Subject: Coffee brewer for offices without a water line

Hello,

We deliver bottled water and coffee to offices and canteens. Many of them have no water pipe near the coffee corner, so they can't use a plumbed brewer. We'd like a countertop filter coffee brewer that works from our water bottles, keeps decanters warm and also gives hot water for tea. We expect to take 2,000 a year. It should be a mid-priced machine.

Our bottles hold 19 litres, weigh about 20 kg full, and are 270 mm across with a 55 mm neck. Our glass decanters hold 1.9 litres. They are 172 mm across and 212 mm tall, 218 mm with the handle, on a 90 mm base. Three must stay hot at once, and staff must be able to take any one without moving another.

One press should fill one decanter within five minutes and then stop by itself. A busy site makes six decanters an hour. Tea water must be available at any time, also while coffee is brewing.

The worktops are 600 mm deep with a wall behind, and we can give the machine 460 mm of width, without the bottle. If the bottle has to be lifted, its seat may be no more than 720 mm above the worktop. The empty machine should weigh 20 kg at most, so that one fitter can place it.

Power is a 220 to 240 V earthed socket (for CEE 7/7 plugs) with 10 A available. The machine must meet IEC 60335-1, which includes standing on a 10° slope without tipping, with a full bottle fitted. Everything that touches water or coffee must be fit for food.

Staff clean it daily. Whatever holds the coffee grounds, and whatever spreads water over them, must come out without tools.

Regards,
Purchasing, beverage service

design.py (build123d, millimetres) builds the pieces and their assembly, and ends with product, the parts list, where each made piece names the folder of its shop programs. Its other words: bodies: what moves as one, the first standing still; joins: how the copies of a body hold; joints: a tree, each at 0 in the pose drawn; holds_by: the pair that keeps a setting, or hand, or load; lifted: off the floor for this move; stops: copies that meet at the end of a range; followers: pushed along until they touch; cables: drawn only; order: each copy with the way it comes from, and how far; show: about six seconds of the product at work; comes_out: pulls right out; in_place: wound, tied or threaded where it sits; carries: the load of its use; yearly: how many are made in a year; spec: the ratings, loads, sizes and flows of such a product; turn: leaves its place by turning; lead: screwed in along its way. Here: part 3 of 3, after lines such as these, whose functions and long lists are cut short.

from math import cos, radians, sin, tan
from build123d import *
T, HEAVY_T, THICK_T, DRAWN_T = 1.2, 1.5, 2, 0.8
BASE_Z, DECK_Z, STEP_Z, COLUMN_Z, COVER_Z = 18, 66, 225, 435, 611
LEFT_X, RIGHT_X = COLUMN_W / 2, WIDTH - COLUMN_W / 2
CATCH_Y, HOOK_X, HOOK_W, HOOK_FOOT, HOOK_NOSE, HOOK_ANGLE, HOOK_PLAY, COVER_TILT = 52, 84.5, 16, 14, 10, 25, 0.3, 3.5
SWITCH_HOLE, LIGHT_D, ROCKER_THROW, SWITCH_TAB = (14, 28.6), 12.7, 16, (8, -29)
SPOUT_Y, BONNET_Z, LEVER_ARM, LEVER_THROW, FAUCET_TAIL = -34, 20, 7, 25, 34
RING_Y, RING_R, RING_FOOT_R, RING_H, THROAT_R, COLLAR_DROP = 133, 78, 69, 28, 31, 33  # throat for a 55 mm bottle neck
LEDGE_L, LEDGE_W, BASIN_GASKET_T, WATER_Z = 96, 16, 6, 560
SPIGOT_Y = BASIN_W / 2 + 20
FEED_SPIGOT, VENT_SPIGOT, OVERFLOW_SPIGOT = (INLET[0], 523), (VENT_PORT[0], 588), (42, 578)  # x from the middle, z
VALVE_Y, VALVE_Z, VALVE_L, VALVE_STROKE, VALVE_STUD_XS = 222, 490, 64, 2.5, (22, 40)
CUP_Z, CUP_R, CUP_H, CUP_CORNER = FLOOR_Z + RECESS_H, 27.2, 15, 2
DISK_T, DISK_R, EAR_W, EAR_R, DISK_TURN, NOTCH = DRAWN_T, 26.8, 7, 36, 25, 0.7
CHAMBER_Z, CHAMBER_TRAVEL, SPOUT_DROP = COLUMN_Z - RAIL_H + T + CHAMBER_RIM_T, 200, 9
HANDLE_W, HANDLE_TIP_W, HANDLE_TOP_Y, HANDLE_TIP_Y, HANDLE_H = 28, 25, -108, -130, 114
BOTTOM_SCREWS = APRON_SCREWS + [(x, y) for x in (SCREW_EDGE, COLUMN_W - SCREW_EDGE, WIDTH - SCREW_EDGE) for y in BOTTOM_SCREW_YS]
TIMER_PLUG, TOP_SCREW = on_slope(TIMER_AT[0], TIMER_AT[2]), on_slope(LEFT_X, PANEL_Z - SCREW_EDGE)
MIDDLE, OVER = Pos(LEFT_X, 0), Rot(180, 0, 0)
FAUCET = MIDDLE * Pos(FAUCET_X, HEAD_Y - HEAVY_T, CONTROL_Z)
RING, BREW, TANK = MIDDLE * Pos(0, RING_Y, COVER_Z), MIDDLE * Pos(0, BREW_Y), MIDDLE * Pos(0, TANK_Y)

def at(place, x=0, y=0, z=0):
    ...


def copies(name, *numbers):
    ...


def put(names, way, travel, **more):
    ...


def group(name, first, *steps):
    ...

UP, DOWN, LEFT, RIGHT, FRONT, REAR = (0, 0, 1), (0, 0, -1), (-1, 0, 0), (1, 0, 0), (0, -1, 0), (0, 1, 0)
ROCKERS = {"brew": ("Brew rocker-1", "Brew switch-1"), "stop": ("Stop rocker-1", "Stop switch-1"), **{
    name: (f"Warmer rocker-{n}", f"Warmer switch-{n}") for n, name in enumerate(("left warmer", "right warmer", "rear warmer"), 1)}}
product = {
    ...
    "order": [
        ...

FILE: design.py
        group("bottom", "Bottom panel-1", put(copies("Weld nut", 3, 4), UP, 10)),
        put("@bottom", DOWN, 30),
        put(copies("Bottom screw", *range(1, len(BOTTOM_SCREWS) + 1)) + copies("Button plug", 1, 2, 3), DOWN, 20),
        *[step for n in (1, 2, 3, 4) for step in (
            group(f"leg {n}", f"Leg-{n}", put(f"Foot-{n}", DOWN, 10)), put(f"@leg {n}", DOWN, 30))],
        put(["Rear panel-1", "Service door-1"], REAR, 20),
        put(copies("Panel screw", 1, 2, 5, 6), REAR, 20),

        group("cover", "Top cover-1", put(copies("Cover hook", 1, 2), DOWN, 20), put("Bottle ring-1", UP, 50), put("Ring retainer-1", DOWN, 50),
              put(copies("Ring screw", 1, 2, 3, 4), DOWN, 20)),

        {"put": ["@cover"], "turn": {"at": (LEFT_X, CATCH_Y, COVER_Z - HEAVY_T), "axis": RIGHT, "angle": COVER_TILT}, "path": [(0, -8, 2.5), (0, 0, 60)]},
        put(copies("Panel screw", 7, 8), REAR, 20),
        put("Timer plug-1", tuple(TIMER_PLUG.z_dir), 20), put("Nameplate-1", RIGHT, 10), put("Mains plug-1", UP, 20),
        put("Spray gasket-1", DOWN, 30),
        {"put": ["Spray disk-1"], "path": [(0, 0, 3 * NOTCH), (0, 0, -30)], "lead": -3 * NOTCH * 360 / DISK_TURN, "at": at(BREW, z=CUP_Z)},
        put("Brew chamber-1", FRONT, CHAMBER_TRAVEL),
        {"put": ["Decanter-1"], "path": [(0, 0, 15), (0, -200, 0)]},
        put("Water bottle-1", UP, 100),
    ],
    "show": [{"move": {"chamber": 130}, "seconds": 1.2}, {"move": {"chamber": 0}, "seconds": 1.2},
             {"move": {name: ROCKER_THROW for name in list(ROCKERS)[2:]}, "seconds": 0.5}, {"light": True, "seconds": 0.7},
             {"move": {"brew": ROCKER_THROW, "valve": VALVE_STROKE}, "seconds": 0.4}, {"move": {"brew": 0}, "seconds": 0.4},
             {"move": {"faucet": LEVER_THROW}, "seconds": 0.9}, {"move": {"faucet": 0}, "seconds": 0.7},
             {"move": {"stop": ROCKER_THROW, "valve": 0}, "seconds": 0.4}, {"move": {"stop": 0}, "seconds": 0.4}],
    "carries": [{"on": ["Bottle ring-1"], "newtons": 223}],
    "spec": {"volts": 240, "watts": 2100, "hot": {"Tank element-1": 110, **{name: 200 for name in copies("Warmer element", 1, 2, 3)}},
             "loads": [{"on": "Brew chamber-1", "newtons": 50, "way": REAR, "at": at(BREW, 0, HANDLE_TIP_Y + 8, CHAMBER_Z - HANDLE_H + 40)}],
             "flows": [{"of": "water", "bar": round((WATER_Z - CUP_Z) / 10200, 3), "in": at(MIDDLE, FEED_SPIGOT[0], RING_Y + SPIGOT_Y - 15, FEED_SPIGOT[1]), "out": out,
                        "open": {joint: travel}, "shut": {joint: 0}, "bore": 2}
                       for out, joint, travel in ((at(BREW, z=CUP_Z - 2), "valve", VALVE_STROKE), (at(FAUCET, 0, SPOUT_Y, -20), "faucet", LEVER_THROW))]},
}
